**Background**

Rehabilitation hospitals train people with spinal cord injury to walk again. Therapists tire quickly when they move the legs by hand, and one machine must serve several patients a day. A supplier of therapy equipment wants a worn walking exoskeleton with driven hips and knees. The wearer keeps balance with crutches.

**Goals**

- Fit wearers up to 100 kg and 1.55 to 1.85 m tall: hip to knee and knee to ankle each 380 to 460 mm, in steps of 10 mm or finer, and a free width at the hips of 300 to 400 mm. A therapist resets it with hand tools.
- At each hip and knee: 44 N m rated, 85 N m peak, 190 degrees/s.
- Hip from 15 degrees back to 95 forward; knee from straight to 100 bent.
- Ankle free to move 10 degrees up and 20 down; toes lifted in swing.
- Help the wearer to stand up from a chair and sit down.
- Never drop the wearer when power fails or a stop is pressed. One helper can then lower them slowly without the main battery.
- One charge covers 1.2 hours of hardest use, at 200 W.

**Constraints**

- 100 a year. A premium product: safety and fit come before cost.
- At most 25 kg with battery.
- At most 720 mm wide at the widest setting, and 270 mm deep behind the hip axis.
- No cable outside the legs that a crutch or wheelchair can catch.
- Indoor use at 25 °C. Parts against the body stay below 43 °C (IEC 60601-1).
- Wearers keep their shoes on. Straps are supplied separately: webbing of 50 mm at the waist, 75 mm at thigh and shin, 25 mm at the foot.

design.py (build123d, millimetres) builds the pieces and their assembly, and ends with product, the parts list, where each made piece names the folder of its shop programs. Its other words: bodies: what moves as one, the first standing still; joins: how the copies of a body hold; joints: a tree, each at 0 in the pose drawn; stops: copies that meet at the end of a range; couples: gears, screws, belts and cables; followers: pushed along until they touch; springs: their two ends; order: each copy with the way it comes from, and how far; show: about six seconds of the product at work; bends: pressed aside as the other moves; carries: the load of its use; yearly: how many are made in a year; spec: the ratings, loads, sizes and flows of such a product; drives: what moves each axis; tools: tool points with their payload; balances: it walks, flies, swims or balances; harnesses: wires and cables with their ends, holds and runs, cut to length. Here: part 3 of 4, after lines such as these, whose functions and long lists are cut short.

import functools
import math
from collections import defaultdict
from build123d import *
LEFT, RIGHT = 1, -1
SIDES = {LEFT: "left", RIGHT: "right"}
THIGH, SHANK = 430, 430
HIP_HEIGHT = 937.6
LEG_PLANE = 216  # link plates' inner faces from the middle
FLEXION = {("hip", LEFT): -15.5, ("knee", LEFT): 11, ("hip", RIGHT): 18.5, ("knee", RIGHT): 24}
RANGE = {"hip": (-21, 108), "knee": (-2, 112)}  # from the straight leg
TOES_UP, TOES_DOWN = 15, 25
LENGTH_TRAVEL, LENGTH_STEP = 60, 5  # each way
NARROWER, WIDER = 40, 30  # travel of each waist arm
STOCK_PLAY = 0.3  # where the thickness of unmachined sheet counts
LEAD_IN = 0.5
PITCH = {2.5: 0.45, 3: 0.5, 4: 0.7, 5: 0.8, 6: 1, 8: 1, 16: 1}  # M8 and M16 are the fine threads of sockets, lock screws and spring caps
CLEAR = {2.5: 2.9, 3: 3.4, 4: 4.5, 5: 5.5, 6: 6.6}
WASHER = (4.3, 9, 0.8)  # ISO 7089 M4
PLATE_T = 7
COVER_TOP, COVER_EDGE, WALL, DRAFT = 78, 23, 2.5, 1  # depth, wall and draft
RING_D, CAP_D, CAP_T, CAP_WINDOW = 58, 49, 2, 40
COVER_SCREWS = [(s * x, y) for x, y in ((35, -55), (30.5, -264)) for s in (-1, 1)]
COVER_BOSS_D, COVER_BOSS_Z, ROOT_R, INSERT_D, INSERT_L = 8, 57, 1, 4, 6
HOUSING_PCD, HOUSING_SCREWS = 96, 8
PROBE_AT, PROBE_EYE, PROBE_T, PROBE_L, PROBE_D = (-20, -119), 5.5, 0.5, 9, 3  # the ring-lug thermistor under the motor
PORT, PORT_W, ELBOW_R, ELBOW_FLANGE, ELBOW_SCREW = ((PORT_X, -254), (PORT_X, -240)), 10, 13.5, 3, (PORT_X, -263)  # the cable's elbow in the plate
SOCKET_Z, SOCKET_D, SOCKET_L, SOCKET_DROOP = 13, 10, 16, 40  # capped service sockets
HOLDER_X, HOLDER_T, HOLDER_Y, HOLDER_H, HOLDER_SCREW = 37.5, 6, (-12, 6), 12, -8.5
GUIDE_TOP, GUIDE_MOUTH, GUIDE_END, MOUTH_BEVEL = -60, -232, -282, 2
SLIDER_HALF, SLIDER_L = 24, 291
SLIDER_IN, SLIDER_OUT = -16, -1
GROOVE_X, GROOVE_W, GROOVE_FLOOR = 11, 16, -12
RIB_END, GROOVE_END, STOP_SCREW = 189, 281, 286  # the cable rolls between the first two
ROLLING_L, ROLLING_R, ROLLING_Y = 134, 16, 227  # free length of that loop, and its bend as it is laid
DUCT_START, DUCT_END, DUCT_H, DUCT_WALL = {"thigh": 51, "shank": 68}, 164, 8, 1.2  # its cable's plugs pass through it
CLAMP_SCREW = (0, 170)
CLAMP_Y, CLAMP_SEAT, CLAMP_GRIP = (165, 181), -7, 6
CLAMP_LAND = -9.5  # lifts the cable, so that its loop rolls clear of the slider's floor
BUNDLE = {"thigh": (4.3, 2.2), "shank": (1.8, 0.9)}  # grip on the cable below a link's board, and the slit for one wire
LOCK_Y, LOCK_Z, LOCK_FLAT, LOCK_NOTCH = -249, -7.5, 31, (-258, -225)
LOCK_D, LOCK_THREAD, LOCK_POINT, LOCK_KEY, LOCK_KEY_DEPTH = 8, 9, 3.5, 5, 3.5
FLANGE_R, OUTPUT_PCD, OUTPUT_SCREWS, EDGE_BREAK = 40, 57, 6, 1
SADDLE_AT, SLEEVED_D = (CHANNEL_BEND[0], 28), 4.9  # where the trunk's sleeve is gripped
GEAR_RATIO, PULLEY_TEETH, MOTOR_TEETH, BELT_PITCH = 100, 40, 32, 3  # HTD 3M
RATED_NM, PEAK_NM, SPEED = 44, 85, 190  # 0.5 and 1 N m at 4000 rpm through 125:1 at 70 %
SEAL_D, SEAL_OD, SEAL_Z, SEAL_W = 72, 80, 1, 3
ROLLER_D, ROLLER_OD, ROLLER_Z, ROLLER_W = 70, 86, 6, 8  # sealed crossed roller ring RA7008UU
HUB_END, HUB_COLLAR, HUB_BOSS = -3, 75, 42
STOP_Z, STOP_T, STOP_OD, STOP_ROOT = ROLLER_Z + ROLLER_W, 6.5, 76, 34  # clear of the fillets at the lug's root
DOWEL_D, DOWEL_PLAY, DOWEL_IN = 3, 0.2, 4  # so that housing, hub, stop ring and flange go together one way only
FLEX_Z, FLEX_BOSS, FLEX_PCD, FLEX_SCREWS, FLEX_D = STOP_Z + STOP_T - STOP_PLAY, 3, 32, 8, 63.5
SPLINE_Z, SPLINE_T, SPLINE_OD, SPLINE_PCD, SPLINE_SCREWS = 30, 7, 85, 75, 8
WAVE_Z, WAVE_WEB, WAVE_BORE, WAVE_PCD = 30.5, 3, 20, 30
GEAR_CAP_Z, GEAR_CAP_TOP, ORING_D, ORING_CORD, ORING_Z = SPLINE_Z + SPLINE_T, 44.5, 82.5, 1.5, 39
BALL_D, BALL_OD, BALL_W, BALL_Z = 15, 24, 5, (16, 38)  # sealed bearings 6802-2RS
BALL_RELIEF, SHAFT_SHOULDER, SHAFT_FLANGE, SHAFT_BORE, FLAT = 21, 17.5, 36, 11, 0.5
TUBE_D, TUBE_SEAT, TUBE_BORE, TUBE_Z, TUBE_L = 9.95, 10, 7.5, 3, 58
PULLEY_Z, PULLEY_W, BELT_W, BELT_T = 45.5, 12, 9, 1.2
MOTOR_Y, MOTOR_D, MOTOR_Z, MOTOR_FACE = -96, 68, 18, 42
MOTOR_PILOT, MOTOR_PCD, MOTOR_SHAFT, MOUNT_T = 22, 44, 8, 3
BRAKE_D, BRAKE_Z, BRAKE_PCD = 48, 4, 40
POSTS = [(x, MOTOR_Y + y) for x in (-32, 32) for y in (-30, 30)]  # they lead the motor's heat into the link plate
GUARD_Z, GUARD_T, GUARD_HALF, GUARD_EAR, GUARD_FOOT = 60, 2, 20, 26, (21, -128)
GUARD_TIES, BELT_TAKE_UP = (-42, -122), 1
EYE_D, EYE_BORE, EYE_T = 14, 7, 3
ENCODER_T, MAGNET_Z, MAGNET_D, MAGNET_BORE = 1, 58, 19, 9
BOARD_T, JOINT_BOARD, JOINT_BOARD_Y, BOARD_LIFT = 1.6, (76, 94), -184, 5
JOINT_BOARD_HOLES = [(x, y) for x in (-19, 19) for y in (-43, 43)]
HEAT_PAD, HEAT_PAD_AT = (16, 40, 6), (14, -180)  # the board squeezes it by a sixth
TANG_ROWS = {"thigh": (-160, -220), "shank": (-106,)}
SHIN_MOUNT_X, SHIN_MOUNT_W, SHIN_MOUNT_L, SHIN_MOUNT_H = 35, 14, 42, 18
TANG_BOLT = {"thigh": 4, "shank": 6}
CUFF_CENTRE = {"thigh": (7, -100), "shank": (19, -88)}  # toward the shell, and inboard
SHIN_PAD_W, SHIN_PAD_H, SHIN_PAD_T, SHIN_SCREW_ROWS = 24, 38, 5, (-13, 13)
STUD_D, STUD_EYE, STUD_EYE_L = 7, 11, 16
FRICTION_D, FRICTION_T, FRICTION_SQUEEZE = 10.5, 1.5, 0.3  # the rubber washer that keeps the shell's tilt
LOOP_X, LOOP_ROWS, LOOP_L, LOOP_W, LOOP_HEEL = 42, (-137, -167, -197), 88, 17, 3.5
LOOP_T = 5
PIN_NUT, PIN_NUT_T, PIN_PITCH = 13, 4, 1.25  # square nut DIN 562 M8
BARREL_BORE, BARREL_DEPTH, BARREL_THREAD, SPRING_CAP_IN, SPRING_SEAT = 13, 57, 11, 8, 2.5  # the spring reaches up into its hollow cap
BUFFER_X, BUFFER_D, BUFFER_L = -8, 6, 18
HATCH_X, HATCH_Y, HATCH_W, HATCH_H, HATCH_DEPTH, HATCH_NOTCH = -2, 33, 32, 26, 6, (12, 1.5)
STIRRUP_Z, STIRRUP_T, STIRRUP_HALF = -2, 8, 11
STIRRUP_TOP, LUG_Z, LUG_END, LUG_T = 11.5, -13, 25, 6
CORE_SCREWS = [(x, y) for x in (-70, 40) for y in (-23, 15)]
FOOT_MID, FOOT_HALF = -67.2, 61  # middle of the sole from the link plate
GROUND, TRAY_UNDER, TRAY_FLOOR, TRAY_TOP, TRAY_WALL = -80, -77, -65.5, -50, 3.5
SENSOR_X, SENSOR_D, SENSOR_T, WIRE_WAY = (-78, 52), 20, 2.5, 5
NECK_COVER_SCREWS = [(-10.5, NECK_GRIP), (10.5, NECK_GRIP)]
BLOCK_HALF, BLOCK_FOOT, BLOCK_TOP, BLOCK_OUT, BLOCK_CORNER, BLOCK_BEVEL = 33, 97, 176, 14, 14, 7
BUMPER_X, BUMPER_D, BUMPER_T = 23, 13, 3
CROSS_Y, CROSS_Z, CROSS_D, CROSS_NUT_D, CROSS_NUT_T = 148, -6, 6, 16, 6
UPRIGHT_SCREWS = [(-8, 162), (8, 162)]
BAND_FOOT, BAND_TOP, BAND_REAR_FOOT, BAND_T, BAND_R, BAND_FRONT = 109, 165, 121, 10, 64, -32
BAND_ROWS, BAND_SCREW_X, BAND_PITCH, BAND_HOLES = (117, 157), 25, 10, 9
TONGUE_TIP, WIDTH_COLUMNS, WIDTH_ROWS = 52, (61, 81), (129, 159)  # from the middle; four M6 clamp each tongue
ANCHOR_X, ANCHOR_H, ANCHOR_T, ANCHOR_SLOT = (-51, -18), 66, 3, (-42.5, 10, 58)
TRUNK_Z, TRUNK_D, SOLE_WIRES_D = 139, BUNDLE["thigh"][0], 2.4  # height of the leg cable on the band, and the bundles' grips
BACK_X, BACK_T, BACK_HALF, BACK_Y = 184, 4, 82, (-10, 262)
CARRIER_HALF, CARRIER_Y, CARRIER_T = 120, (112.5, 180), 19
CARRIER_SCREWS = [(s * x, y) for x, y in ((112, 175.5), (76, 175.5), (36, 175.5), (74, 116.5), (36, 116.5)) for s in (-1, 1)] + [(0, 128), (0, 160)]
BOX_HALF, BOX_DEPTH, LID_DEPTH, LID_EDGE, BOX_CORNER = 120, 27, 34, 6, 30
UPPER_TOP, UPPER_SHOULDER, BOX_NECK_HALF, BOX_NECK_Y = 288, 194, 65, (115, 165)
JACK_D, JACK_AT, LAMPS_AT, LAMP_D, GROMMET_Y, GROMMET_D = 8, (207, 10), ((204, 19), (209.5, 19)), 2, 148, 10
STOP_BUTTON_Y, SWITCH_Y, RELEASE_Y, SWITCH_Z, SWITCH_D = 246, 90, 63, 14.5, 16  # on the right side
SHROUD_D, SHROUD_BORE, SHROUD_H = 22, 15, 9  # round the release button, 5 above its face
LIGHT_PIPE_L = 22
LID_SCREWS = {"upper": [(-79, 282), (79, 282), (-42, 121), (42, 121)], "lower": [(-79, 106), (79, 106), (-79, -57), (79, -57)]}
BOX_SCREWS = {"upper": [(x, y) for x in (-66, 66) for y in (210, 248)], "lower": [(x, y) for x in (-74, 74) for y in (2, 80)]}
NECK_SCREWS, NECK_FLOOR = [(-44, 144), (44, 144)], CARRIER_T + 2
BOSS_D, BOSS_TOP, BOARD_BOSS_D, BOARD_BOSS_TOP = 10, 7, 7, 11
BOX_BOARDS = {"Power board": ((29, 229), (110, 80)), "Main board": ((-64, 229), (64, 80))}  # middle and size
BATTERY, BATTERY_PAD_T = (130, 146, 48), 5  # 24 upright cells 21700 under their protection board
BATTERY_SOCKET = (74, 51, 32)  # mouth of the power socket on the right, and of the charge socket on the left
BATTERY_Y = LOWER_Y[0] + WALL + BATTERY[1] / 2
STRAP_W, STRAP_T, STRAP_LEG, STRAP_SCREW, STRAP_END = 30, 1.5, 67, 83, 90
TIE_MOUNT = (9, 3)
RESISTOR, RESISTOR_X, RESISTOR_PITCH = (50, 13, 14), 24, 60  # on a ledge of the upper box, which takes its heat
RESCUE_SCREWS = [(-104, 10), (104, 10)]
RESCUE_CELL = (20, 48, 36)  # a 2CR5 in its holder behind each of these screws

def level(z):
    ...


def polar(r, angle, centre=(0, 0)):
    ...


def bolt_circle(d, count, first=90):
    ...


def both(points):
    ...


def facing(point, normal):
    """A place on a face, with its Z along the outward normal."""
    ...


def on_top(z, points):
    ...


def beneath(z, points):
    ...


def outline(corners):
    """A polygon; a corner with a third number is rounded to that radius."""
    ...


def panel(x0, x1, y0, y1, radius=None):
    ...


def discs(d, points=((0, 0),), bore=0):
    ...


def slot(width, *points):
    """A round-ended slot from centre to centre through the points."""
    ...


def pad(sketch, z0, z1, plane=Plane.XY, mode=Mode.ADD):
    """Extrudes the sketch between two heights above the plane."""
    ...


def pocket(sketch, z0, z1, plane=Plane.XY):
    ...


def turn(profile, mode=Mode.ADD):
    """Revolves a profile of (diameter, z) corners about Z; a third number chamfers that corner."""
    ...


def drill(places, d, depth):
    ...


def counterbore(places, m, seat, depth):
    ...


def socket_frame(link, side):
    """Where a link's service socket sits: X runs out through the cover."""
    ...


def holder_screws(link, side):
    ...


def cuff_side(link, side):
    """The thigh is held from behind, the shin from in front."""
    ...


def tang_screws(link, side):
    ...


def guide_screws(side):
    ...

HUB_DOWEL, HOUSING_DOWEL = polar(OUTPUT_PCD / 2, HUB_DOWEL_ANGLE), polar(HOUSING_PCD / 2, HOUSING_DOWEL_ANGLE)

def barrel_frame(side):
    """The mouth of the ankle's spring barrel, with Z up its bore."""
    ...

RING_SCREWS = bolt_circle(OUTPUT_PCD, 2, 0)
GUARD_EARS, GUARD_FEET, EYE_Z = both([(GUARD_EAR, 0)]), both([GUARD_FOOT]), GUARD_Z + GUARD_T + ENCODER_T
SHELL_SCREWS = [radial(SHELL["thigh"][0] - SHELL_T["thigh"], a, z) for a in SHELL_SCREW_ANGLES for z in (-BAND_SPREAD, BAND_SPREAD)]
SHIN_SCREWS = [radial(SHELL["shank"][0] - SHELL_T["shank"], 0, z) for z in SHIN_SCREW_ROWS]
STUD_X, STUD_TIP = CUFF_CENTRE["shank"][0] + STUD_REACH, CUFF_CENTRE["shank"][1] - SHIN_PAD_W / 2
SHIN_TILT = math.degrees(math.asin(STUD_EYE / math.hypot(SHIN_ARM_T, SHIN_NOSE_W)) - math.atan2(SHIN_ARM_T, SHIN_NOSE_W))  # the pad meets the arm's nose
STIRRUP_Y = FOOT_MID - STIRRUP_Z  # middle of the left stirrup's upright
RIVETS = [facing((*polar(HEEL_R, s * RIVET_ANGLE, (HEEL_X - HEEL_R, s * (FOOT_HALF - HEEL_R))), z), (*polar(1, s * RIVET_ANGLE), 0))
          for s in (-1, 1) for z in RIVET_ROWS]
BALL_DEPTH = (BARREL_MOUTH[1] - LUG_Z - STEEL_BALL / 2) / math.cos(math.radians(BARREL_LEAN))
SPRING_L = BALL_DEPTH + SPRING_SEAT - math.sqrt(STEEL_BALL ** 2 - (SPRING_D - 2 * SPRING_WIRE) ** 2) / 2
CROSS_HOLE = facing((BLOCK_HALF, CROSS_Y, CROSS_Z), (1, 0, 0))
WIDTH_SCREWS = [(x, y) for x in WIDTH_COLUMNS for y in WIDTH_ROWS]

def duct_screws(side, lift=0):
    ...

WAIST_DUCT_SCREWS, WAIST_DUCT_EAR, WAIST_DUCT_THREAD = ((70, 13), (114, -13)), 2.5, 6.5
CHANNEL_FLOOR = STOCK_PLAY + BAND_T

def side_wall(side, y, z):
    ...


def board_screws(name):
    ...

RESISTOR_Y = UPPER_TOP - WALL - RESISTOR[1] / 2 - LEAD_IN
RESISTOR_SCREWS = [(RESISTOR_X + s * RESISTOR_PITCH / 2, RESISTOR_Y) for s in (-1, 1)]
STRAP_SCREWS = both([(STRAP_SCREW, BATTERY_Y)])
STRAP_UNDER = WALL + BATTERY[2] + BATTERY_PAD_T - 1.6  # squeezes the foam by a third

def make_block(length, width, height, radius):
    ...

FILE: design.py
def make_wave_generator():
    with BuildPart() as cam:
        turn([(WAVE_BORE, WAVE_Z), (FLEX_D - 3.4, WAVE_Z), (FLEX_D - 3.4, GEAR_CAP_Z), (SHAFT_FLANGE + 4, GEAR_CAP_Z), (SHAFT_FLANGE + 4, WAVE_Z + WAVE_WEB), (WAVE_BORE, WAVE_Z + WAVE_WEB)])
        drill(beneath(WAVE_Z, bolt_circle(WAVE_PCD, 4)), CLEAR[3], WAVE_WEB)
    return cam.part


def tip_radius(teeth):
    return round(teeth * BELT_PITCH / math.pi / 2 - 0.38, 2)


def flatted(d):
    """A D-shaped bore."""
    return discs(d) - panel(d / 2 - FLAT, d, -d, d)


def make_pulley(teeth, bore):
    """The flat in its bore carries the torque; the set screw only keeps it on."""
    r = tip_radius(teeth)
    with BuildPart() as pulley:
        with BuildSketch():
            Circle(r)
            with PolarLocations(r - 0.3, teeth):
                Circle(0.95, mode=Mode.SUBTRACT)
        extrude(amount=PULLEY_W)
        for z in (0, PULLEY_W - 1):
            pad(discs(2 * r + 5), z, z + 1)
        pocket(flatted(bore), 0, PULLEY_W)
        drill([facing((r + 1, 0, PULLEY_W / 2), (1, 0, 0))], 4, r)
    return pulley.part


def belt_loop(more):
    big, small = tip_radius(PULLEY_TEETH) + more, tip_radius(MOTOR_TEETH) + more
    lean = math.degrees(math.asin((big - small) / MOTOR_Y))
    (x0, y0), (x1, y1) = polar(big, lean), polar(small, lean, (0, MOTOR_Y))
    with BuildSketch() as loop:
        with BuildLine():
            ThreePointArc((x0, y0), (0, big), (-x0, y0))
            Line((-x0, y0), (-x1, y1))
            ThreePointArc((-x1, y1), (0, MOTOR_Y - small), (x1, y1))
            Line((x1, y1), (x0, y0))
        make_face()
    return loop.sketch


def make_belt():
    with BuildPart() as belt:
        pad(belt_loop(BELT_T), -BELT_W / 2, BELT_W / 2)
        pocket(belt_loop(0.02), -BELT_W / 2, BELT_W / 2)
    return belt.part


MOTOR_SCREWS, BRAKE_SCREWS = bolt_circle(MOTOR_PCD, 4), bolt_circle(BRAKE_PCD, 3)


def make_motor_stator():
    with BuildPart() as case:
        turn([(MOTOR_SHAFT + 0.1, MOTOR_Z), (MOTOR_D, MOTOR_Z, 1), (MOTOR_D, MOTOR_FACE, 1), (MOTOR_PILOT, MOTOR_FACE), (MOTOR_PILOT, MOTOR_FACE + 2, LEAD_IN),
              (MOTOR_SHAFT + 0.1, MOTOR_FACE + 2), (MOTOR_SHAFT + 0.1, MOTOR_FACE - 6.5), (36, MOTOR_FACE - 6.5), (36, MOTOR_Z + 6.5), (MOTOR_SHAFT + 0.1, MOTOR_Z + 6.5)])
        drill(on_top(MOTOR_FACE, MOTOR_SCREWS) + beneath(MOTOR_Z, BRAKE_SCREWS), 3, 7)
    return case.part


def make_motor_rotor():
    top = PULLEY_Z + PULLEY_W
    with BuildPart() as rotor:
        pad(discs(MOTOR_SHAFT), BRAKE_Z + 1, top)
        pad(discs(35), MOTOR_Z + 6.6, MOTOR_FACE - 6.6)
        for z0, z1 in ((BRAKE_Z, MOTOR_Z - 1), (PULLEY_Z, top)):
            pocket(panel(MOTOR_SHAFT / 2 - FLAT, MOTOR_SHAFT, -MOTOR_SHAFT, MOTOR_SHAFT), z0, z1)
    return rotor.part


def make_brake_magnet():
    with BuildPart() as body:
        turn([(14, BRAKE_Z), (BRAKE_D, BRAKE_Z, LEAD_IN), (BRAKE_D, MOTOR_Z), (14, MOTOR_Z), (14, MOTOR_Z - 1.5), (33, MOTOR_Z - 1.5), (33, MOTOR_Z - 4.5), (14, MOTOR_Z - 4.5)])
        counterbore(beneath(BRAKE_Z, BRAKE_SCREWS), 3, 3.5, MOTOR_Z)
    return body.part


def make_brake_disc():
    with BuildPart() as disc:
        with BuildSketch(level(MOTOR_Z - 4.4)):
            Circle(16)
            add(flatted(MOTOR_SHAFT), mode=Mode.SUBTRACT)
        extrude(amount=2.8)
    return disc.part


def make_encoder_head():
    with BuildPart() as head:
        pad(discs(32), 0, ENCODER_T)
        pad(slot(9, *GUARD_EARS), 0, ENCODER_T)
        pad(panel(8, 14, -7, 1), ENCODER_T, 5.5)
        pocket(discs(14), 0, ENCODER_T)
        pocket(discs(CLEAR[3], GUARD_EARS), 0, ENCODER_T)
    return head.part


def make_service_socket():
    with BuildPart() as socket:
        turn([(0, -HOLDER_T), (8, -HOLDER_T), (8, 0), (SOCKET_D, 0), (SOCKET_D, 7), (SOCKET_D - 1, 7), (SOCKET_D - 1, SOCKET_L, 1), (0, SOCKET_L)])
    return socket.part

def make_battery():
    x, y, z = BATTERY_SOCKET
    with BuildPart() as pack:
        add(make_block(*BATTERY, 6))
        pad(panel(-x, x, y - 9, y + 9), z - 5, z + 5)
    return pack.part


def make_rescue_cell():
    with BuildPart() as holder:
        add(make_block(*RESCUE_CELL, 4))
        drill(beneath(0, [(0, 0)]), 3, 7)
    return holder.part


def make_resistor():
    feet = both([(RESISTOR_PITCH / 2, 0)])
    with BuildPart() as case:
        add(make_block(*RESISTOR, 1))
        pad(slot(8, *feet), 0, BOARD_T)
        drill(on_top(BOARD_T, feet), CLEAR[3], BOARD_T)
    return case.part


def make_jack():
    with BuildPart() as jack:
        turn([(0, -13), (6.5, -13), (6.5, -8), (JACK_D, -8), (JACK_D, 0), (10, 0), (10, 2), (5.6, 2), (5.6, -7), (0, -7)])
    return jack.part


def make_panel_switch(head, height):
    with BuildPart() as switch:
        turn([(0, -24), (SWITCH_D - 1, -24), (SWITCH_D - 1, -10), (SWITCH_D, -10), (SWITCH_D, 0), (SWITCH_D + 3, 0), (SWITCH_D + 3, 1.5), (12, 1.5),
              (12, height / 2), (head, height / 2), (head, height, height / 5), (0, height)])
    return switch.part


def make_key_switch():
    with BuildPart() as switch:  # with its key, which it traps while the machine runs
        add(make_panel_switch(13, 4))
        pad(outline([(-3, 4), (3, 4), (3, 10), (9, 10, 4), (9, 24, 5), (-9, 24, 5), (-9, 10, 4), (-3, 10)]), -1, 1, Plane.XZ)
    return switch.part


def make_release_button():
    with BuildPart() as button:
        add(make_panel_switch(13, 4))
        turn([(SHROUD_BORE, 0), (SHROUD_D, 0), (SHROUD_D, SHROUD_H, 1), (SHROUD_BORE, SHROUD_H, LEAD_IN)])
    return button.part


def make_grommet():
    with BuildPart() as grommet:
        turn([(6.5, 1.5), (12, 1.5, LEAD_IN), (12, 0), (GROMMET_D, 0), (GROMMET_D, -WALL), (12, -WALL), (12, -WALL - 1.5, LEAD_IN), (6.5, -WALL - 1.5)])
    return grommet.part


def make_bumper():
    with BuildPart() as bumper:
        turn([(0, 0), (BUMPER_D, 0), (BUMPER_D, BUMPER_T, LEAD_IN), (0, BUMPER_T)])
    return bumper.part


def make_tie_mount():
    size, height = TIE_MOUNT
    with BuildPart() as mount:
        pad(panel(-size / 2, size / 2, -size / 2, size / 2, 1), 0, 0.8)
        pad(panel(-2, 2, -size / 2, size / 2), 0.8, height)
        pocket(panel(-2, 2, -1.6, 1.6), 0.8, height - 0.9)
    return mount.part


# ======== Assembly: every copy's place, body and step

ORIGIN = Location()
UP, DOWN = (0, 0, 1), (0, 0, -1)
SCREW_KINDS = {"Cap screw": "ISO4762", "Button screw": "ISO7380", "Countersunk screw": "ISO10642", "Set screw": "ISO4026"}
places, bodies, screw_sizes = defaultdict(list), defaultdict(list, back=[]), {}
joins, joints, stops, couples, drives, followers, springs, bends = ([] for _ in range(8))
named = {}  # copies that joints and wiring refer to, by (owner, role)


def spot(frame, *point):
    return [round(v, 3) for v in (frame * Pos(*point)).position]


def heading(frame, *way):
    return [round(v, 6) for v in (frame * Pos(*way)).position - frame.position]


class Bench:
    """A sub-assembly: what is put on it gets its place, its body and its step of the order."""

    def __init__(self, name, frame, body):
        self.name, self.frame, self.body, self.steps = name, frame, body, []

    def place(self, piece, at=ORIGIN, body=None):
        places[piece].append(self.frame * at)
        name = f"{piece}-{len(places[piece])}"
        bodies[body or self.body].append(name)
        return name

    def step(self, names, way=UP, travel=60, at=ORIGIN):
        self.steps.append({"put": names, **({"from": heading(self.frame * at, *way), "travel": travel} if self.steps else {})})

    def put(self, piece, at=ORIGIN, way=UP, travel=60, body=None, join=None):
        return self.put_all(piece, [at], way, travel, body, join)[0]

    def put_all(self, piece, ats, way=UP, travel=60, body=None, join=None):
        """Like copies in one step; they come from this way in their own frame."""
        names = [self.place(piece, at, body) for at in ats]
        self.step(names, way, travel, ats[0])
        if join:
            joins.extend([name, *join] for name in names)
        return names

    def screws(self, kind, d, length, ats, body=None):
        piece = f"{kind} M{d}x{length}"
        screw_sizes[piece] = (SCREW_KINDS[kind], d, length)
        return self.put_all(piece, ats, travel=length + 30, body=body)

    def unit(self, parts, at=ORIGIN, way=UP):
        """The (piece, body) parts of one bought unit."""
        names = [self.place(piece, at, body) for piece, body in parts]
        self.step(names, way)
        return names

    def take(self, other, way=UP, travel=80):
        self.steps.append({"group": other.name, "steps": other.steps})
        self.step(["@" + other.name], way, travel)


def joint(name, kind, on, moves, frame, axis, **more):
    joints.append({"name": name, "type": kind, "on": on, "moves": moves, "at": spot(frame, 0, 0, 0), "axis": heading(frame, *axis), **more})


def leg_frames(side):
    pelvis = Location(Plane((0, -side * LEG_PLANE, HIP_HEIGHT), x_dir=(side, 0, 0), z_dir=(0, -side, 0)))
    thigh = pelvis * Rot(0, 0, -side * FLEXION["hip", side])
    knee = thigh * Pos(0, -THIGH)
    lower_leg = knee * Rot(0, 0, side * FLEXION["knee", side])
    ankle = lower_leg * Pos(0, -SHANK)
    foot = ankle * Location(Plane((0, 0, FOOT_MID), x_dir=(side, 0, 0), z_dir=(0, 1, 0)))
    return {"hip": pelvis, "thigh": thigh, "knee": knee, "shank": lower_leg, "ankle": ankle, "foot": foot}


FRAMES = {side: leg_frames(side) for side in SIDES}
WAIST = Pos(0, 0, HIP_HEIGHT)
BACK = WAIST * Location(Plane.YZ.offset(BACK_X))
JOINT_OF = {"thigh": "hip", "shank": "knee"}
SET_SCREW_Z = PULLEY_Z + PULLEY_W / 2


def turned_over(side):
    return ORIGIN if side == LEFT else Rot(0, 180, 0)


def build_gear(link, side):
    """The strain wave gear with its output bearing, stop and input pulley."""
    which, frame = JOINT_OF[link], FRAMES[side][link]
    name, own = f"{SIDES[side]} {which}", f"{SIDES[side]} {link}"
    upper, spinning = f"{SIDES[side]} {'arm' if which == 'hip' else 'thigh slider'}", name + " input"
    out = frame.inverse() * FRAMES[side][which]
    gear = Bench(name + " gear", frame, own)
    hub = gear.put("Output hub", out, body=upper)
    gear.put("Hub dowel", out * Pos(*HUB_DOWEL, HUB_END - DOWEL_IN), body=upper, join=(hub, "press"))
    inner, outer = gear.unit([("Roller ring inner", upper), ("Roller ring outer", own)], Pos(0, 0, ROLLER_Z))
    ring = gear.put(f"{name.capitalize()} stop ring", out * Pos(0, 0, STOP_Z), body=upper)
    gear.screws("Cap screw", 3, 16, [out * p for p in beneath(HUB_END + 6, RING_SCREWS)], upper)
    tube = gear.put("Cable tube", Pos(0, 0, TUBE_Z), body=upper, join=(hub, "glue"))
    flex = gear.put("Flexspline", out, body=upper)  # a plug gauge in the bearing's seat centres it while its screws are tightened
    gear.screws("Cap screw", 4, 10, [out * p for p in on_top(FLEX_Z + FLEX_BOSS, bolt_circle(FLEX_PCD, FLEX_SCREWS))], upper)
    housing = gear.put("Drive housing")
    gear.put("Housing dowel", Pos(*HOUSING_DOWEL, PLATE_T - DOWEL_IN), DOWN, 25, join=(housing, "press"))
    gear.put("Circular spline")

    rotor = Bench(name + " input shaft", frame, spinning)
    shaft = rotor.put("Input shaft")
    low_in, _ = rotor.unit([("Ball bearing inner", spinning), ("Ball bearing outer", upper)], Pos(0, 0, BALL_Z[0]), DOWN)
    wave = rotor.put("Wave generator")
    rotor.screws("Cap screw", 3, 6, on_top(WAVE_Z + WAVE_WEB, bolt_circle(WAVE_PCD, 4)))
    high_in, _ = rotor.unit([("Ball bearing inner", spinning), ("Ball bearing outer", own)], Pos(0, 0, BALL_Z[1]))
    gear.take(rotor)
    top = Bench(name + " gear cap", frame, own)
    top.put("Gear cap")
    top.put("O ring", Pos(0, 0, ORING_Z), DOWN, 10)
    gear.take(top)
    gear.screws("Cap screw", 3, 16, on_top(GEAR_CAP_TOP - 3, bolt_circle(SPLINE_PCD, SPLINE_SCREWS)))
    named[own, "pulley"] = gear.put("Input pulley", Pos(0, 0, PULLEY_Z), body=spinning)
    gear.screws("Set screw", 4, 8, [facing((BALL_D / 2 - FLAT + 8, 0, SET_SCREW_Z), (1, 0, 0))], spinning)
    gear.put("Encoder ring", Pos(0, 0, MAGNET_Z), body=upper, join=(tube, "glue"))
    joins.extend([a, b, "press"] for a, b in ((inner, hub), (outer, housing), (low_in, shaft), (high_in, shaft)))

    axis = (0, 0, -side if which == "hip" else side)
    ends = [angle - FLEXION[which, side] for angle in RANGE[which]]
    joint(name, "hinge", upper, own, frame * Pos(0, 0, ROLLER_Z + ROLLER_W / 2), axis, range=ends)
    joint(spinning, "hinge", own, spinning, frame * Pos(0, 0, SPLINE_Z), axis)
    stops.extend({"joint": name, "at": end, "between": [housing, ring]} for end in ends)
    couples.append({"follows": spinning, "drive": name, "ratio": GEAR_RATIO, "between": [wave, flex], "unit": True})
    return gear, axis


def build_motor(link, side, axis):
    name, own = f"{SIDES[side]} {JOINT_OF[link]}", f"{SIDES[side]} {link}"
    spinning = name + " motor"
    motor = Bench(name + " motor unit", FRAMES[side][link] * Pos(0, MOTOR_Y), own)
    stator, rotor = motor.unit([("Motor stator", own), ("Motor rotor", spinning)])
    named[own, "motor"] = stator
    named[own, "brake"], _ = motor.unit([("Brake magnet", own), ("Brake disc", spinning)], way=DOWN)
    motor.screws("Cap screw", 3, 16, beneath(BRAKE_Z + 3.5, BRAKE_SCREWS))
    motor.put("Motor plate", Pos(0, -MOTOR_Y, MOTOR_FACE))
    motor.screws("Countersunk screw", 3, 8, on_top(MOTOR_FACE + MOUNT_T, MOTOR_SCREWS))
    named[own, "motor pulley"] = motor.put("Motor pulley", Pos(0, 0, PULLEY_Z), body=spinning)
    motor.screws("Set screw", 4, 8, [facing((MOTOR_SHAFT / 2 - FLAT + 8, 0, SET_SCREW_Z), (1, 0, 0))], spinning)
    joint(spinning, "hinge", own, spinning, motor.frame * Pos(0, 0, SPLINE_Z), axis)
    drives.append({"joint": name, "by": [stator, rotor], "rated": RATED_NM, "peak": PEAK_NM, "speed": SPEED, "brake": True})
    return motor


def cuff_frame(link, side, y):
    toward = cuff_side(link, side)
    return Location(Plane((0, y, 0), x_dir=(toward, 0, 0), z_dir=(0, -toward, 0)))


def fit_thigh_cuff(bench, side):
    centre = cuff_frame("thigh", side, sum(TANG_ROWS["thigh"]) / 2) * Pos(*CUFF_CENTRE["thigh"])
    bench.put("Strap loop", Pos(-side * LOOP_X, LOOP_ROWS[1], -LOOP_T / 2) * turned_over(-side), (0, 0, side), 30)
    bench.screws("Button screw", 3, 10, beneath(-LOOP_T, [(-side * LOOP_X, y) for y in LOOP_ROWS]))
    named[bench.body, "cuff"] = bench.put("Thigh shell", centre, (-1, 0, 0), 30)
    for at in SHELL_SCREWS:
        bench.screws("Countersunk screw", 4, 10, [centre * at])


def fit_shin_cuff(bench, side):
    """The shell tilts on the arm's stud until it lies flat on the shin."""
    (row,), tilting = TANG_ROWS["shank"], f"{SIDES[side]} shin cuff"
    cuff, outboard = cuff_frame("shank", side, row), Rot(-90, 0, 0)
    centre, stud = cuff * Pos(*CUFF_CENTRE["shank"]), cuff * Pos(STUD_X, STUD_TIP) * outboard
    named[bench.body, "cuff"] = arm = bench.put("Shin arm", cuff, (1, 0, 0), 30)
    bench.put("Shin mount", cuff * Pos(SHIN_MOUNT_X, 0) * outboard, DOWN, 25)
    bench.screws("Countersunk screw", TANG_BOLT["shank"], PLATE_T + SHIN_MOUNT_H, on_top(PLATE_T, tang_screws("shank", side)))
    washer = bench.put("Friction washer", stud * Pos(0, 0, STUD_EYE_L - FRICTION_SQUEEZE), DOWN, 25)
    swivel = Bench(tilting + " unit", bench.frame, tilting)
    saddle = swivel.put("Shin pad", stud * Pos(0, 0, SHIN_PAD_W / 2))
    swivel.put("Shin shell", centre, (-1, 0, 0), 30)
    swivel.screws("Countersunk screw", 3, 8, [centre * at for at in SHIN_SCREWS])
    bench.take(swivel, DOWN, 30)
    bench.put("Washer M4", stud * Pos(0, 0, -WASHER[2]), DOWN, 15)
    bench.screws("Button screw", 4, 8, [stud * at for at in beneath(-WASHER[2], [(0, 0)])])  # set with thread lock
    joint(tilting, "hinge", bench.body, tilting, bench.frame * stud * Pos(0, 0, STUD_EYE_L / 2), UP, range=[-SHIN_TILT, SHIN_TILT], holds_by=[washer, saddle])
    stops.extend({"joint": tilting, "at": end, "between": [saddle, arm]} for end in (-SHIN_TILT, SHIN_TILT))


def build_slide(link, side):
    """The guide lies open side up. The slider is laid in it and locked, the cable is laid in the slider with its loop, and only then are duct and clamp closed over it."""
    own, frame = f"{SIDES[side]} {link}", FRAMES[side][link]
    sliding, locking = own + " slider", own + " lock"
    slide = Bench(own + " slide", frame, own)
    named[own, "guide"] = slide.put(f"{own.capitalize()} guide")
    slide.frame, slide.body = FRAMES[side]["knee" if link == "thigh" else "ankle"], sliding
    named[sliding, "bar"] = bar = slide.put("Thigh slider" if link == "thigh" else f"{SIDES[side].title()} shank slider")
    seat = frame * facing((-side * SLIDER_HALF, LOCK_Y, LOCK_Z), (-side, 0, 0))
    named[own, "lock"] = slide.put(f"{link.title()} lock screw", slide.frame.inverse() * seat, body=locking)
    undone = 360 * (LOCK_FLAT - SLIDER_HALF + 1) / PITCH[LOCK_D]
    joint(locking, "screw", own, locking, seat, UP, pitch=PITCH[LOCK_D], range=[0, undone], comes_out=True)
    joint(own + " length", "slide", own, sliding, frame * Pos(0, GUIDE_MOUTH, LOCK_Z), (0, -1, 0), range=[-LENGTH_TRAVEL, LENGTH_TRAVEL],
          after={locking: undone}, holds_by=[named[own, "lock"], bar])
    if link == "shank":
        fit_foot(slide, side)
        slide.put("Ankle hatch", Pos(side * HATCH_X, HATCH_Y, SLIDER_IN), DOWN, 20, join=(bar, "glue"))
    else:
        named[f"{SIDES[side]} shank", "saddle"] = slide.put("Cable saddle", Pos(*SADDLE_AT, GROOVE_FLOOR), join=(bar, "glue"))
    named[sliding, "duct"] = slide.put(f"{link.title()} duct", Pos(GROOVE_X, 0, GROOVE_FLOOR), join=(bar, "glue"))
    named[sliding, "clamp"] = slide.put(f"{link.title()} clamp")
    slide.screws("Countersunk screw", 3, 8, on_top(GROOVE_FLOOR + DUCT_H, [CLAMP_SCREW]))
    return slide


def build_link(link, side):
    """A thigh or shank with its drive, slider, cuff and board, still without its cover."""
    own, frame = f"{SIDES[side]} {link}", FRAMES[side][link]
    name, sliding = f"{SIDES[side]} {JOINT_OF[link]}", own + " slider"
    bench = Bench(own + " unit", frame, own)
    named[own, "plate"] = plate = bench.put(f"{link.title()} plate")
    bench.put("Lip seal", Pos(0, 0, SEAL_Z), join=(plate, "press"))
    gear, axis = build_gear(link, side)
    bench.take(gear)
    bench.screws("Countersunk screw", 4, 16, beneath(0, bolt_circle(HOUSING_PCD, HOUSING_SCREWS)))

    bench.put("Liner", Pos(0, 0, SLIDER_OUT), DOWN)
    if link == "thigh":
        bench.put_all("Thigh band", [cuff_frame(link, side, y) for y in TANG_ROWS[link]], (1, 0, 0))
        bench.screws("Countersunk screw", TANG_BOLT[link], 16, on_top(PLATE_T, tang_screws(link, side)))
    bench.take(build_slide(link, side), DOWN, 30)  # the cable's upper end is led through the plate's open port as the two close
    bench.screws("Countersunk screw", 4, 14, on_top(PLATE_T, guide_screws(side)))
    stop, = bench.screws("Cap screw", 4, 8, on_top(SLIDER_OUT, [(0, STOP_SCREW - THIGH)]), sliding)
    stops.append({"joint": own + " length", "at": -LENGTH_TRAVEL, "between": [named[sliding, "bar"], named[own, "guide"]]})
    stops.append({"joint": own + " length", "at": LENGTH_TRAVEL, "between": [stop, plate]})
    if link == "thigh":
        fit_thigh_cuff(bench, side)
    else:
        fit_shin_cuff(bench, side)

    named[own, "elbow"] = bench.put(f"{link.title()} elbow")
    bench.screws("Button screw", 3, 8, on_top(PLATE_T + ELBOW_FLANGE, [ELBOW_SCREW]))
    outlet = socket_frame(link, side) * Pos(HOLDER_X, 0, SOCKET_Z)
    bench.put("Socket holder", outlet * Rot(0 if cuff_side(link, side) > 0 else 180, 0, 0), (0, 0, cuff_side(link, side)))
    bench.screws("Cap screw", 3, 18, on_top(PLATE_T + HOLDER_H, holder_screws(link, side)))
    named[own, "socket"] = bench.put("Service socket", outlet * facing((HOLDER_T / 2, 0, 0), (1, 0, 0)), travel=25)
    named[own, "thermistor"] = bench.put("Plate sensor", Pos(*PROBE_AT, PLATE_T))
    bench.screws("Button screw", 3, 5, on_top(PLATE_T + PROBE_T, [PROBE_AT]))
    bench.put_all("Motor post", on_top(PLATE_T, POSTS))
    bench.take(build_motor(link, side, axis))
    belt = bench.place("Belt", Pos(0, 0, SET_SCREW_Z))
    bench.steps.append({"put": [belt], "in_place": "wound"})  # it is endless, and is laid over the flanges while the motor is loose
    bench.put_all("Washer M4", on_top(MOTOR_FACE + MOUNT_T, POSTS))
    bench.screws("Cap screw", 4, 10, on_top(MOTOR_FACE + MOUNT_T + WASHER[2], POSTS))
    couples.append({"follows": name + " motor", "drive": name + " input", "between": [named[own, "motor pulley"], named[own, "pulley"]], "belt": belt})
    named[own, "guard"] = bench.put("Belt guard")
    bench.screws("Cap screw", 3, 20, on_top(GUARD_Z + GUARD_T, GUARD_FEET))
    named[own, "encoder"] = bench.put("Encoder head", Pos(0, 0, GUARD_Z + GUARD_T))
    bench.put("Cable eye", Pos(0, 0, EYE_Z))
    bench.screws("Cap screw", 3, 25, on_top(EYE_Z + EYE_T, GUARD_EARS))
    holes = [(x, JOINT_BOARD_Y + y) for x, y in JOINT_BOARD_HOLES]
    bench.put_all("Board post", on_top(PLATE_T, holes))
    bench.put("Thermal pad", Pos(*HEAT_PAD_AT, PLATE_T), join=(plate, "glue"))
    named[own, "board"] = bench.put("Joint board", Pos(0, JOINT_BOARD_Y, PLATE_T + BOARD_LIFT))
    named[own, "board screw"] = bench.screws("Button screw", 3, 5, on_top(PLATE_T + BOARD_LIFT + BOARD_T, holes))[-1]
    return bench


def build_cover(link, side):
    own = f"{SIDES[side]} {link}"
    bench = Bench(own + " cover unit", FRAMES[side][link], own)
    shell = bench.put(f"{own.capitalize()} cover")
    bench.put_all("Insert", beneath(COVER_BOSS_Z, COVER_SCREWS), travel=15, join=(shell, "press"))  # knurled, and pressed in hot
    bench.put_all("Cover post", beneath(COVER_BOSS_Z, COVER_SCREWS))
    for piece in ("Joint ring", "Joint cap"):
        bench.put(piece, Pos(0, 0, COVER_TOP - CAP_T), travel=10, join=(shell, "glue"))
    return bench


def build_foot(side):
    own, hand = f"{SIDES[side]} foot", SIDES[side].title()
    foot = Bench(own + " unit", FRAMES[side]["foot"], own)
    named[own, "stirrup"] = stirrup = foot.put(f"{hand} stirrup")
    for s in (-1, 1):
        foot.put("Ankle bush", facing((0, side * STIRRUP_Y + s * STIRRUP_T / 2, 0), (0, s, 0)), travel=10, join=(stirrup, "press"))
    named[own, "tray"] = tray = foot.put(f"{hand} foot tray", way=(0, 0.02 * side, 1), travel=100)
    foot.screws("Countersunk screw", 3, 8, on_top(TRAY_FLOOR, [(x, side * y) for x, y in CORE_SCREWS]))
    foot.put("Stirrup sleeve", Rot(0, 0, 0 if side == LEFT else 180), (0, -1, 0), 15, join=(tray, "glue"))
    named[own, "sole"] = foot.put(f"{hand} sole", way=DOWN, join=(tray, "glue"))
    foot.put("Heel cup")
    for at in RIVETS:
        foot.put("Rivet", at, travel=15)
    named[own, "sensors"] = foot.put_all("Sole sensor", on_top(TRAY_FLOOR - SENSOR_T, [(x, 0) for x in SENSOR_X]), join=(tray, "glue"))
    named[own, "insole"] = foot.put("Insole", Pos(0, 0, TRAY_FLOOR), (-1, 0, 0.2), 200, join=(tray, "glue"))
    return foot


def fit_foot(bench, side):
    fork, own, ball_body = (f"{SIDES[side]} {part}" for part in ("shank slider", "foot", "ankle ball"))
    name, frame, barrel = f"{SIDES[side]} ankle", FRAMES[side]["ankle"], barrel_frame(side)
    buffer = bench.put("Ankle buffer", facing((side * BUFFER_X, STIRRUP_TOP, STIRRUP_Z), (0, 1, 0)), DOWN, join=(named[fork, "bar"], "glue"))
    bench.take(build_foot(side), (0, -1, 0), 50)
    bench.put("Ankle pin", join=(named[fork, "bar"], "press"))
    bench.put("Square nut", Pos(0, 0, SLIDER_IN - PIN_NUT_T), DOWN, 20)
    ball = bench.put("Ankle ball", barrel * Pos(0, 0, -BALL_DEPTH), body=ball_body)
    spring = bench.put("Ankle spring", barrel * Pos(0, 0, SPRING_SEAT - SPRING_L))
    bench.put("Spring cap", barrel)
    stirrup = named[own, "stirrup"]
    joint(name, "hinge", fork, own, frame * Pos(0, 0, STIRRUP_Z), (0, 0, -side), range=[-TOES_DOWN, TOES_UP])
    joint(ball_body, "slide", fork, ball_body, frame * barrel * Pos(0, 0, -BALL_DEPTH), UP, range=[-6, 11])
    stops.extend({"joint": name, "at": end, "between": [stirrup, named[fork, "bar"]]} for end in (-TOES_DOWN, TOES_UP))
    followers.append({"joint": ball_body, "between": [ball, stirrup], "toward": -1})
    springs.append({"copy": spring, "from": [fork, spot(frame * barrel, 0, 0, SPRING_SEAT)], "to": [ball_body, spot(frame * barrel, 0, 0, SPRING_SEAT - SPRING_L)]})
    bends.append([buffer, stirrup])


def build_leg(side):
    frames, arm = FRAMES[side], f"{SIDES[side]} arm"
    leg = build_link("thigh", side)
    leg.take(build_link("shank", side), travel=20)  # the trunk is threaded through each hollow axis as its flange is offered up
    flange = beneath(SLIDER_IN, bolt_circle(OUTPUT_PCD, OUTPUT_SCREWS))
    leg.frame, leg.body = frames["knee"], f"{SIDES[side]} thigh slider"
    named[f"{SIDES[side]} shank", "flange screw"] = leg.screws("Countersunk screw", 5, 35, flange)[-1]
    bracket = Bench(f"{SIDES[side]} hip bracket unit", frames["hip"], arm)
    named[arm, "bracket"] = bracket.put("Hip bracket")
    named[f"{SIDES[side]} thigh", "saddle"] = bracket.put("Cable saddle", Pos(*SADDLE_AT, GROOVE_FLOOR), join=(named[arm, "bracket"], "glue"))
    bracket.put("Upright", Pos(0, 0, SLIDER_IN), DOWN)
    bracket.screws("Countersunk screw", 4, 14, beneath(SLIDER_IN, UPRIGHT_SCREWS))
    neck = Bench(f"{SIDES[side]} neck cover unit", frames["hip"], arm)
    named[arm, "neck"] = fairing = neck.put("Neck cover")
    neck.put_all("Insert", beneath(SLIDER_OUT, NECK_COVER_SCREWS), travel=15, join=(fairing, "press"))
    bracket.take(neck)
    bracket.screws("Countersunk screw", 3, 20, beneath(SLIDER_IN, NECK_COVER_SCREWS))
    leg.frame, leg.body = frames["hip"], arm
    leg.take(bracket, DOWN, 20)
    named[f"{SIDES[side]} thigh", "flange screw"] = leg.screws("Countersunk screw", 5, 35, flange)[-1]
    block = leg.put("Waist block")
    leg.put("Bumper", facing((side * BUMPER_X, BLOCK_FOOT, 0), (0, -1, 0)), travel=10, join=(block, "glue"))
    leg.put("Cross pin", CROSS_HOLE * Pos(0, 0, -BLOCK_HALF), travel=80)
    for s in (-1, 1):
        leg.put("Cross nut", facing((s * BLOCK_HALF, CROSS_Y, CROSS_Z), (s, 0, 0)), travel=15)
    return leg


BOX_TIES = {"left": (-26, 172, NECK_FLOOR), "right": (26, 172, NECK_FLOOR), "battery": (0, 150, NECK_FLOOR)}


def build_back():
    """Carrier, waist arms, back plate and both boxes, still open."""
    back = Bench("back", BACK, "back")
    carrier = back.put("Rear carrier")
    to_waist = BACK.inverse() * WAIST
    for hand in SIDES.values():
        named[f"{hand} arm", "band"] = back.put(f"{hand.title()} waist arm", to_waist, (-1, 0, 0), 30, f"{hand} arm")
    back.put("Back plate", way=DOWN, travel=BACK_X)
    back.screws("Countersunk screw", 4, 14, beneath(-BACK_T, CARRIER_SCREWS))
    for side, hand in SIDES.items():
        band, locks = named[f"{hand} arm", "band"], {}
        for count, seat in enumerate(beneath(STOCK_PLAY, [(-side * x, y) for x, y in WIDTH_SCREWS]), 1):
            lock = f"{hand} width lock {count}"
            screw, = back.screws("Button screw", 6, 18, [seat], lock)
            locks[lock] = 360 * CARRIER_T / PITCH[6]
            joint(lock, "screw", "back", lock, BACK * seat, UP, pitch=PITCH[6], range=[0, locks[lock]], comes_out=True)
        joint(f"{hand} width", "slide", "back", f"{hand} arm", BACK * Pos(-side * WIDTH_COLUMNS[1], sum(WIDTH_ROWS) / 2, CHANNEL_FLOOR / 2), (-side, 0, 0),
              range=[-NARROWER, WIDER], after=locks, holds_by=[screw, band])
        stops.extend({"joint": f"{hand} width", "at": end, "between": [band, carrier]} for end in (-NARROWER, WIDER))
    upper, _ = back.put("Upper box"), back.put("Lower box")
    back.screws("Countersunk screw", 4, 10, beneath(-BACK_T, BOX_SCREWS["upper"] + BOX_SCREWS["lower"]))
    back.screws("Button screw", 4, 8, on_top(NECK_FLOOR, NECK_SCREWS))
    back.put("Lead bush")
    for role, at in BOX_TIES.items():
        named["back", role] = back.put("Tie mount", Pos(*at), join=(upper, "glue"))
    back.put("Charge socket", seat := side_wall(LEFT, *JACK_AT), travel=25)
    back.put("Socket nut", seat * Pos(0, 0, -WALL - 2), DOWN, 12)
    for piece, y in (("Stop button", STOP_BUTTON_Y), ("Main switch", SWITCH_Y), ("Release button", RELEASE_Y)):
        back.put(piece, seat := side_wall(RIGHT, y, SWITCH_Z), travel=35)
        back.put("Switch nut", seat * Pos(0, 0, -WALL - 3), DOWN, 23)
    back.put_all("Light pipe", [side_wall(LEFT, *at) * Pos(0, 0, -LIGHT_PIPE_L) for at in LAMPS_AT], travel=30, join=(upper, "glue"))
    back.put("Brake resistor", Pos(RESISTOR_X, RESISTOR_Y, BOARD_BOSS_TOP))
    back.screws("Button screw", 3, 8, on_top(BOARD_BOSS_TOP + BOARD_T, RESISTOR_SCREWS))
    back.put_all("Rescue cell", on_top(WALL, RESCUE_SCREWS))
    back.screws("Countersunk screw", 3, 8, beneath(0, RESCUE_SCREWS))
    for name, (middle, _) in BOX_BOARDS.items():
        back.put(name, Pos(*middle, BOARD_BOSS_TOP))
        back.screws("Button screw", 3, 8, on_top(BOARD_BOSS_TOP + BOARD_T, board_screws(name)))
    back.put("Battery", Pos(0, BATTERY_Y, WALL))
    clamp = Bench("battery strap with pad", BACK * Pos(0, BATTERY_Y), "back")
    strap = clamp.put("Battery strap")
    clamp.put("Battery pad", Pos(0, 0, STRAP_UNDER - BATTERY_PAD_T), DOWN, join=(strap, "glue"))
    back.take(clamp)
    named["back", "last screw"] = back.screws("Button screw", 4, 8, on_top(BOARD_BOSS_TOP + STRAP_T, STRAP_SCREWS))[-1]
    return back


def build_robot():
    robot = build_back()
    for side, hand in SIDES.items():
        leg = build_leg(side)
        robot.frame, robot.body = FRAMES[side]["hip"], f"{hand} arm"
        robot.take(leg)
        inside = SLIDER_IN - BAND_T
        robot.screws("Button screw", 5, 20, beneath(inside, [(side * BAND_SCREW_X, y) for y in BAND_ROWS]))
        robot.put("Anchor spacer", Pos(0, 0, inside - ANCHOR_T / 2) * turned_over(side), (0, 0, -side))
        robot.put("Belt anchor", Pos(0, sum(BAND_ROWS) / 2, inside - 1.5 * ANCHOR_T) * turned_over(side), (0, 0, -side))
        robot.screws("Button screw", 5, 25, beneath(inside - 2 * ANCHOR_T, [(-side * BAND_SCREW_X, y) for y in BAND_ROWS]))
        robot.frame = WAIST
        named[robot.body, "duct"] = robot.put("Waist duct", Pos(0, 0, TRUNK_Z) * Rot(0 if side == LEFT else 180, 0, 0), (0, 1, 0), 30)
        named[robot.body, "last screw"] = robot.screws("Countersunk screw", 3, 8, duct_screws(side, WAIST_DUCT_EAR))[-1]
    for side, hand in SIDES.items():
        for link in JOINT_OF:
            robot.frame, robot.body = FRAMES[side][link], f"{hand} {link}"
            robot.take(build_cover(link, side))
            robot.screws("Cap screw", 3, 10, beneath(4, COVER_SCREWS))
    robot.frame, robot.body = BACK, "back"
    for s in (-1, 1):  # each grommet comes on its trunk
        robot.step([robot.place("Grommet", facing((s * BOX_NECK_HALF, GROMMET_Y, BOX_DEPTH), (s, 0, 0)))])
    for which in LID_SCREWS:
        robot.put(f"{which.title()} lid")
        robot.screws("Cap screw", 3, 10, on_top(BOX_DEPTH + 4, LID_SCREWS[which]))
    return robot.steps


order = build_robot()

# ======== Wiring
#
# PACK     43.2 V, 23 A          the pack's 25 A fuse > XT60 > power board J1; the charge socket goes to the pack's protected charge port
# VBUS     43.2 V, 11.4 A a leg  its own 20 A direct-current relay and 15 A fuse > trunk > hip board > knee board; twice that for a second at peak torque;
#                                what the motors give back goes to the pack or, by the chopper, to the brake resistor
# STANDBY  12 V, 1 A             2 A fuse > key switch at "run" > converter > main board, stop circuit and, beside CAN in the trunk, the joint boards' logic
# RUN      12 V, 0.1 A a leg     the resistor's cut-out > stop button > the watchdog's switch > inrush resistor > trunk > gate drivers, damping relays, and the enable of each brake's converter (off under 8 V)
# FREE     13 V, 0.84 A a leg    two rescue cells > key switch at "lower" > shrouded release button > step-up converter > trunk > brake coils;
#                                the legs' brakes pull in one after the other, for 0.25 s each, and are then held at half voltage
# Each joint board: J1 motor phases (5 A, 10 A peak), J6 Hall sensors, motor encoder and winding thermistor, J7 joint encoder,
# J8 brake (12 V, 0.42 A, made from VBUS), J9 service socket, J10 toe and heel sensors (knees only), J11 the link plate's thermistor.
# One contact of the stop button opens the relays' coils, the other RUN. Without RUN the bridges are dead and the brakes close,
# even while the wearer's weight drives the motors, or if a relay has welded. The watchdog and the resistor's cut-out open both, and all stops are latched.
# Without RUN a relay on each joint board also shorts its motor. So a helper who turns the key and holds the button lets the wearer sink
# onto a seat at 8 to 20 degrees a second, with all else dead, and the brakes close again when the finger lifts.

PACK_VOLTS, LEG_AMPS = 43.2, 11.4
BUS_NETS, BUS_AMPS = ("STANDBY", "CANH", "CANL", "RUN", "FREE"), (0.3, 0.05, 0.05, 0.1, 0.84)
MOTOR_NETS = ("+5V", "GND", "HALL1", "HALL2", "HALL3", "ENC_A", "ENC_B", "MOTOR_T")
CONTROL_NETS = ("STANDBY", "GND", "CANH", "CANL", "DRIVES_ON", "PRECHARGE", "PACK_SENSE", "BUS_SENSE", "STOP_OK", "DUMP_SENSE", "CELL_SENSE", "CELL_TEST")
STOP_NETS, CUT_OUT_NETS, DUMP_NETS = ("COOL", "COIL", "COOL", "LOOP"), ("STANDBY", "COOL"), ("DUMP", "DUMP_FEED")
COLOURS = ("red", "black", "yellow", "green", "blue", "white", "grey", "violet", "brown", "orange", "pink", "white")
DECK = GUARD_Z + GUARD_T
DUCT_Z = GROOVE_FLOOR + DUCT_H / 2
harnesses = []


class Harness:
    """Laid while its way is still open; what is closed over it or plugged later names its own step. Ends, holds and runs are given in the frame that was set last."""

    def __init__(self, name, frame, after):
        self.frame, self.ends, self.holds, self.runs, self.wires, self.cables = frame, {}, {}, [], [], []
        harnesses.append({"name": name, "after": after, "ends": self.ends, "holds": self.holds, "runs": self.runs, "wires": self.wires, "cables": self.cables})

    def plug(self, key, card, ref, **more):
        self.ends[key] = {"board": card, "ref": ref, **more}

    def end(self, key, on, by, at, out, row, **more):
        self.ends[key] = {"on": on, "by": by, "at": spot(self.frame, *at), "out": heading(self.frame, *out), "row": heading(self.frame, *row), **more}

    def hold(self, key, at, along, **how):
        self.holds[key] = {**how, "at": spot(self.frame, *at), "along": heading(self.frame, *along)}

    def points(self, *points):
        return [spot(self.frame, *p) for p in points]

    def run(self, *via, **how):
        self.runs.append({"via": [spot(self.frame, *v) if isinstance(v, tuple) else v for v in via], **how})

    def straight(self, first, second, nets, size, amps):
        """Pin to like pin."""
        gauge, kind = size.split()
        self.wires += [[net, f"{first}.{pin}", f"{second}.{pin}", f"{gauge} {COLOURS[pin - 1]} {kind}", amps] for pin, net in enumerate(nets, 1)]

    def grip(self, key, at, along, piece):
        """A hold by a piece that is closed over the cable."""
        self.hold(key, at, along, by=piece, after=piece)

    def trunk(self, **sources):
        """Fine-stranded wires for flexing, and CAN as a twisted pair. Sources are the nets that have another name at the first end."""
        def name(net):
            return f"{sources[net]}>{net}" if net in sources else net

        pair = []
        for pin, (net, colour) in enumerate((("GND", "black"), ("VBUS", "red")), 1):
            self.wires.append([name(net), f"power out.{pin}", f"power in.{pin}", f"AWG16 {colour} PTFE flex", LEG_AMPS])
        for pin, (net, amps) in enumerate(zip(BUS_NETS, BUS_AMPS), 1):
            if net.startswith("CAN"):
                pair.append([net, str(pin), str(pin), COLOURS[pin + 1], amps])
            else:
                self.wires.append([name(net), f"bus out.{pin}", f"bus in.{pin}", f"AWG26 {COLOURS[pin + 1]} PTFE flex", amps])
        self.cables.append({"kind": "2xAWG28 twisted pair PTFE flex torsion cable", "d": 1.6, "from": "bus out", "to": "bus in", "cores": pair})


def wire_drive(link, side):
    own, frame = f"{SIDES[side]} {link}", FRAMES[side][link]
    name, card, after = f"{SIDES[side].title()} {JOINT_OF[link]}", named[own, "board"], named[own, "board screw"]

    def lead(title, role, ref, radius, angle, z):
        harness = Harness(f"{name} {title}", frame, after)
        harness.end("unit", named[own, role], "lead", (*polar(radius, angle, (0, MOTOR_Y)), z), (*polar(1, angle), 0), (*polar(1, angle + 90), 0))
        harness.plug("board", card, ref)
        return harness

    phases = lead("motor", "motor", "J1", MOTOR_D / 2, -62, 32)
    phases.run("unit", 75, (24, -150, 42), (31, -172, 46), "board")
    phases.straight("unit", "board", "UVW", "AWG20 silicone", 5)
    sensors = lead("motor sensors", "motor", "J6", MOTOR_D / 2, -82, 34)
    sensors.run("unit", 28, "board")
    sensors.straight("unit", "board", MOTOR_NETS, "AWG28 PTFE", 0.03)
    brake = lead("brake", "brake", "J8", BRAKE_D / 2, -105, 14)
    brake.run("unit", 45, (-8, -133, 18), (-8, -139, 31), "board")
    brake.straight("unit", "board", ("COIL", "BRAKE"), "AWG26 PTFE", 0.42)

    probe, (x, y) = Harness(f"{name} thermistor", frame, after), PROBE_AT
    probe.end("lug", named[own, "thermistor"], "lead", (x, y - PROBE_L, PLATE_T + PROBE_D / 2), (0, -1, 0), (1, 0, 0))
    probe.plug("board", card, "J11")
    probe.run("lug", 45, (x, -134, 15), (x - 4, -138, 30), "board")
    probe.straight("lug", "board", ("PLATE_T", "GND"), "AWG28 PTFE", 0.01)

    encoder = Harness(f"{name} encoder", frame, after)
    encoder.end("head", named[own, "encoder"], "JST SH 6", (11, -7, DECK + 3.5), (0, -1, 0), (1, 0, 0))
    encoder.hold("deck", (12, -105, DECK + 1.3), (0, -1, 0), by="tape", on=named[own, "guard"])
    encoder.plug("board", card, "J7")
    encoder.run("head", 100, "deck", 85, (14, -134, DECK + 1), (28, -146, 45), "board")
    encoder.straight("head", "board", ("+5V", "GND", "SCK", "MISO", "MOSI", "CS"), "AWG28 PTFE", 0.03)

    service = Harness(f"{name} service", frame * socket_frame(link, side), after)
    service.end("socket", named[own, "socket"], "lead", (HOLDER_X - HOLDER_T / 2, 0, SOCKET_Z), (-1, 0, 0), (0, 1, 0))
    service.frame = frame
    service.plug("board", card, "J9", fitted_in_place=True)
    if link == "thigh":
        service.hold("tape", (side * 2, -252, PLATE_T + 1.1), (-side * 0.5, 1, 0), by="tape", on=named[own, "plate"])
        service.run("socket", 36, "tape", 130, (2, -236, 22), (-24, -205, 36), (-30, -170, 36), "board")
    else:
        service.run("socket", 135 if side == LEFT else 95, (side * 27, -104, 12), (side * 23, -122, 12), (side * 24, -135, 26), (-27, -146, 38), "board")
    service.straight("socket", "board", ("+3V3", "GND", "TX", "RX"), "AWG28 PTFE", 0.02)


def through_drive(harness, link, side, start, length, *way):
    """The trunk from a flange's channel through the hollow drive to its board. Here its wires lie straight and loose in a braided sleeve, which takes the rubbing,
    so that each twists by itself; they are tied untwisted at 30 degrees of flexion at the hip and 45 at the knee, near the middle of a stride.
    Their crimped contacts pass the tube and are then clicked into their housings."""
    own = f"{SIDES[side]} {link}"
    bolted = named[own, "flange screw"]
    harness.grip("sleeve", (*SADDLE_AT, GROOVE_FLOOR + SLEEVED_D / 2), (0, -1, 0), named[own, "saddle"])
    harness.run(start, length, *way, "sleeve", cover="twisted")
    axis = harness.points((11, 20, DUCT_Z), (5, 9, DUCT_Z), (0, 0, 1), (0, 0, 30), (0, 0, EYE_Z))
    harness.frame = FRAMES[side][link]
    for key, y in zip(("upper tie", "lower tie"), GUARD_TIES):
        harness.hold(key, (0, y, DECK + TRUNK_D / 2), (0, -1, 0), tie=named[own, "guard"], after=bolted)
    harness.hold("fork in", (5, -185, 56), (0, -1, -0.2))
    for key, ref in (("power in", "J2"), ("bus in", "J4")):
        harness.plug(key, named[own, "board"], ref, fitted_in_place=True, after=bolted)
    harness.run("sleeve", 147.5, *axis, (0, -12, DECK + 9), "upper tie", cover="grey braid")
    harness.run("upper tie", 82, "lower tie", 66, "fork in", 48, "power in", cover="twisted")
    harness.run("fork in", 46, "bus in", cover="twisted")


def down_slider(harness, link, side, start, length, *way, **how):
    """Through the link's elbow and round the rolling loop to the slider's clamp."""
    own, ((x, y), (_, end)) = f"{SIDES[side]} {link}", PORT
    harness.grip("elbow", (x, end + 2, PLATE_T - ELBOW_R), (0, 1, 0), named[own, "elbow"])
    harness.run(start, length, *way, *[(x, *polar(ELBOW_R, angle, (y + ELBOW_R, PLATE_T))) for angle in (180, 225)], "elbow", **how)
    harness.frame = FRAMES[side]["knee" if link == "thigh" else "ankle"]
    harness.grip("clamp", (GROOVE_X, CLAMP_Y[1] - CLAMP_GRIP / 2, CLAMP_LAND + BUNDLE[link][0] / 2), (0, -1, 0), named[own + " slider", "clamp"])
    harness.run("elbow", ROLLING_L, *[(*polar(ROLLING_R, angle, (0, ROLLING_Y)), CLAMP_SEAT) for angle in (180, 90, 0)], "clamp", **how)
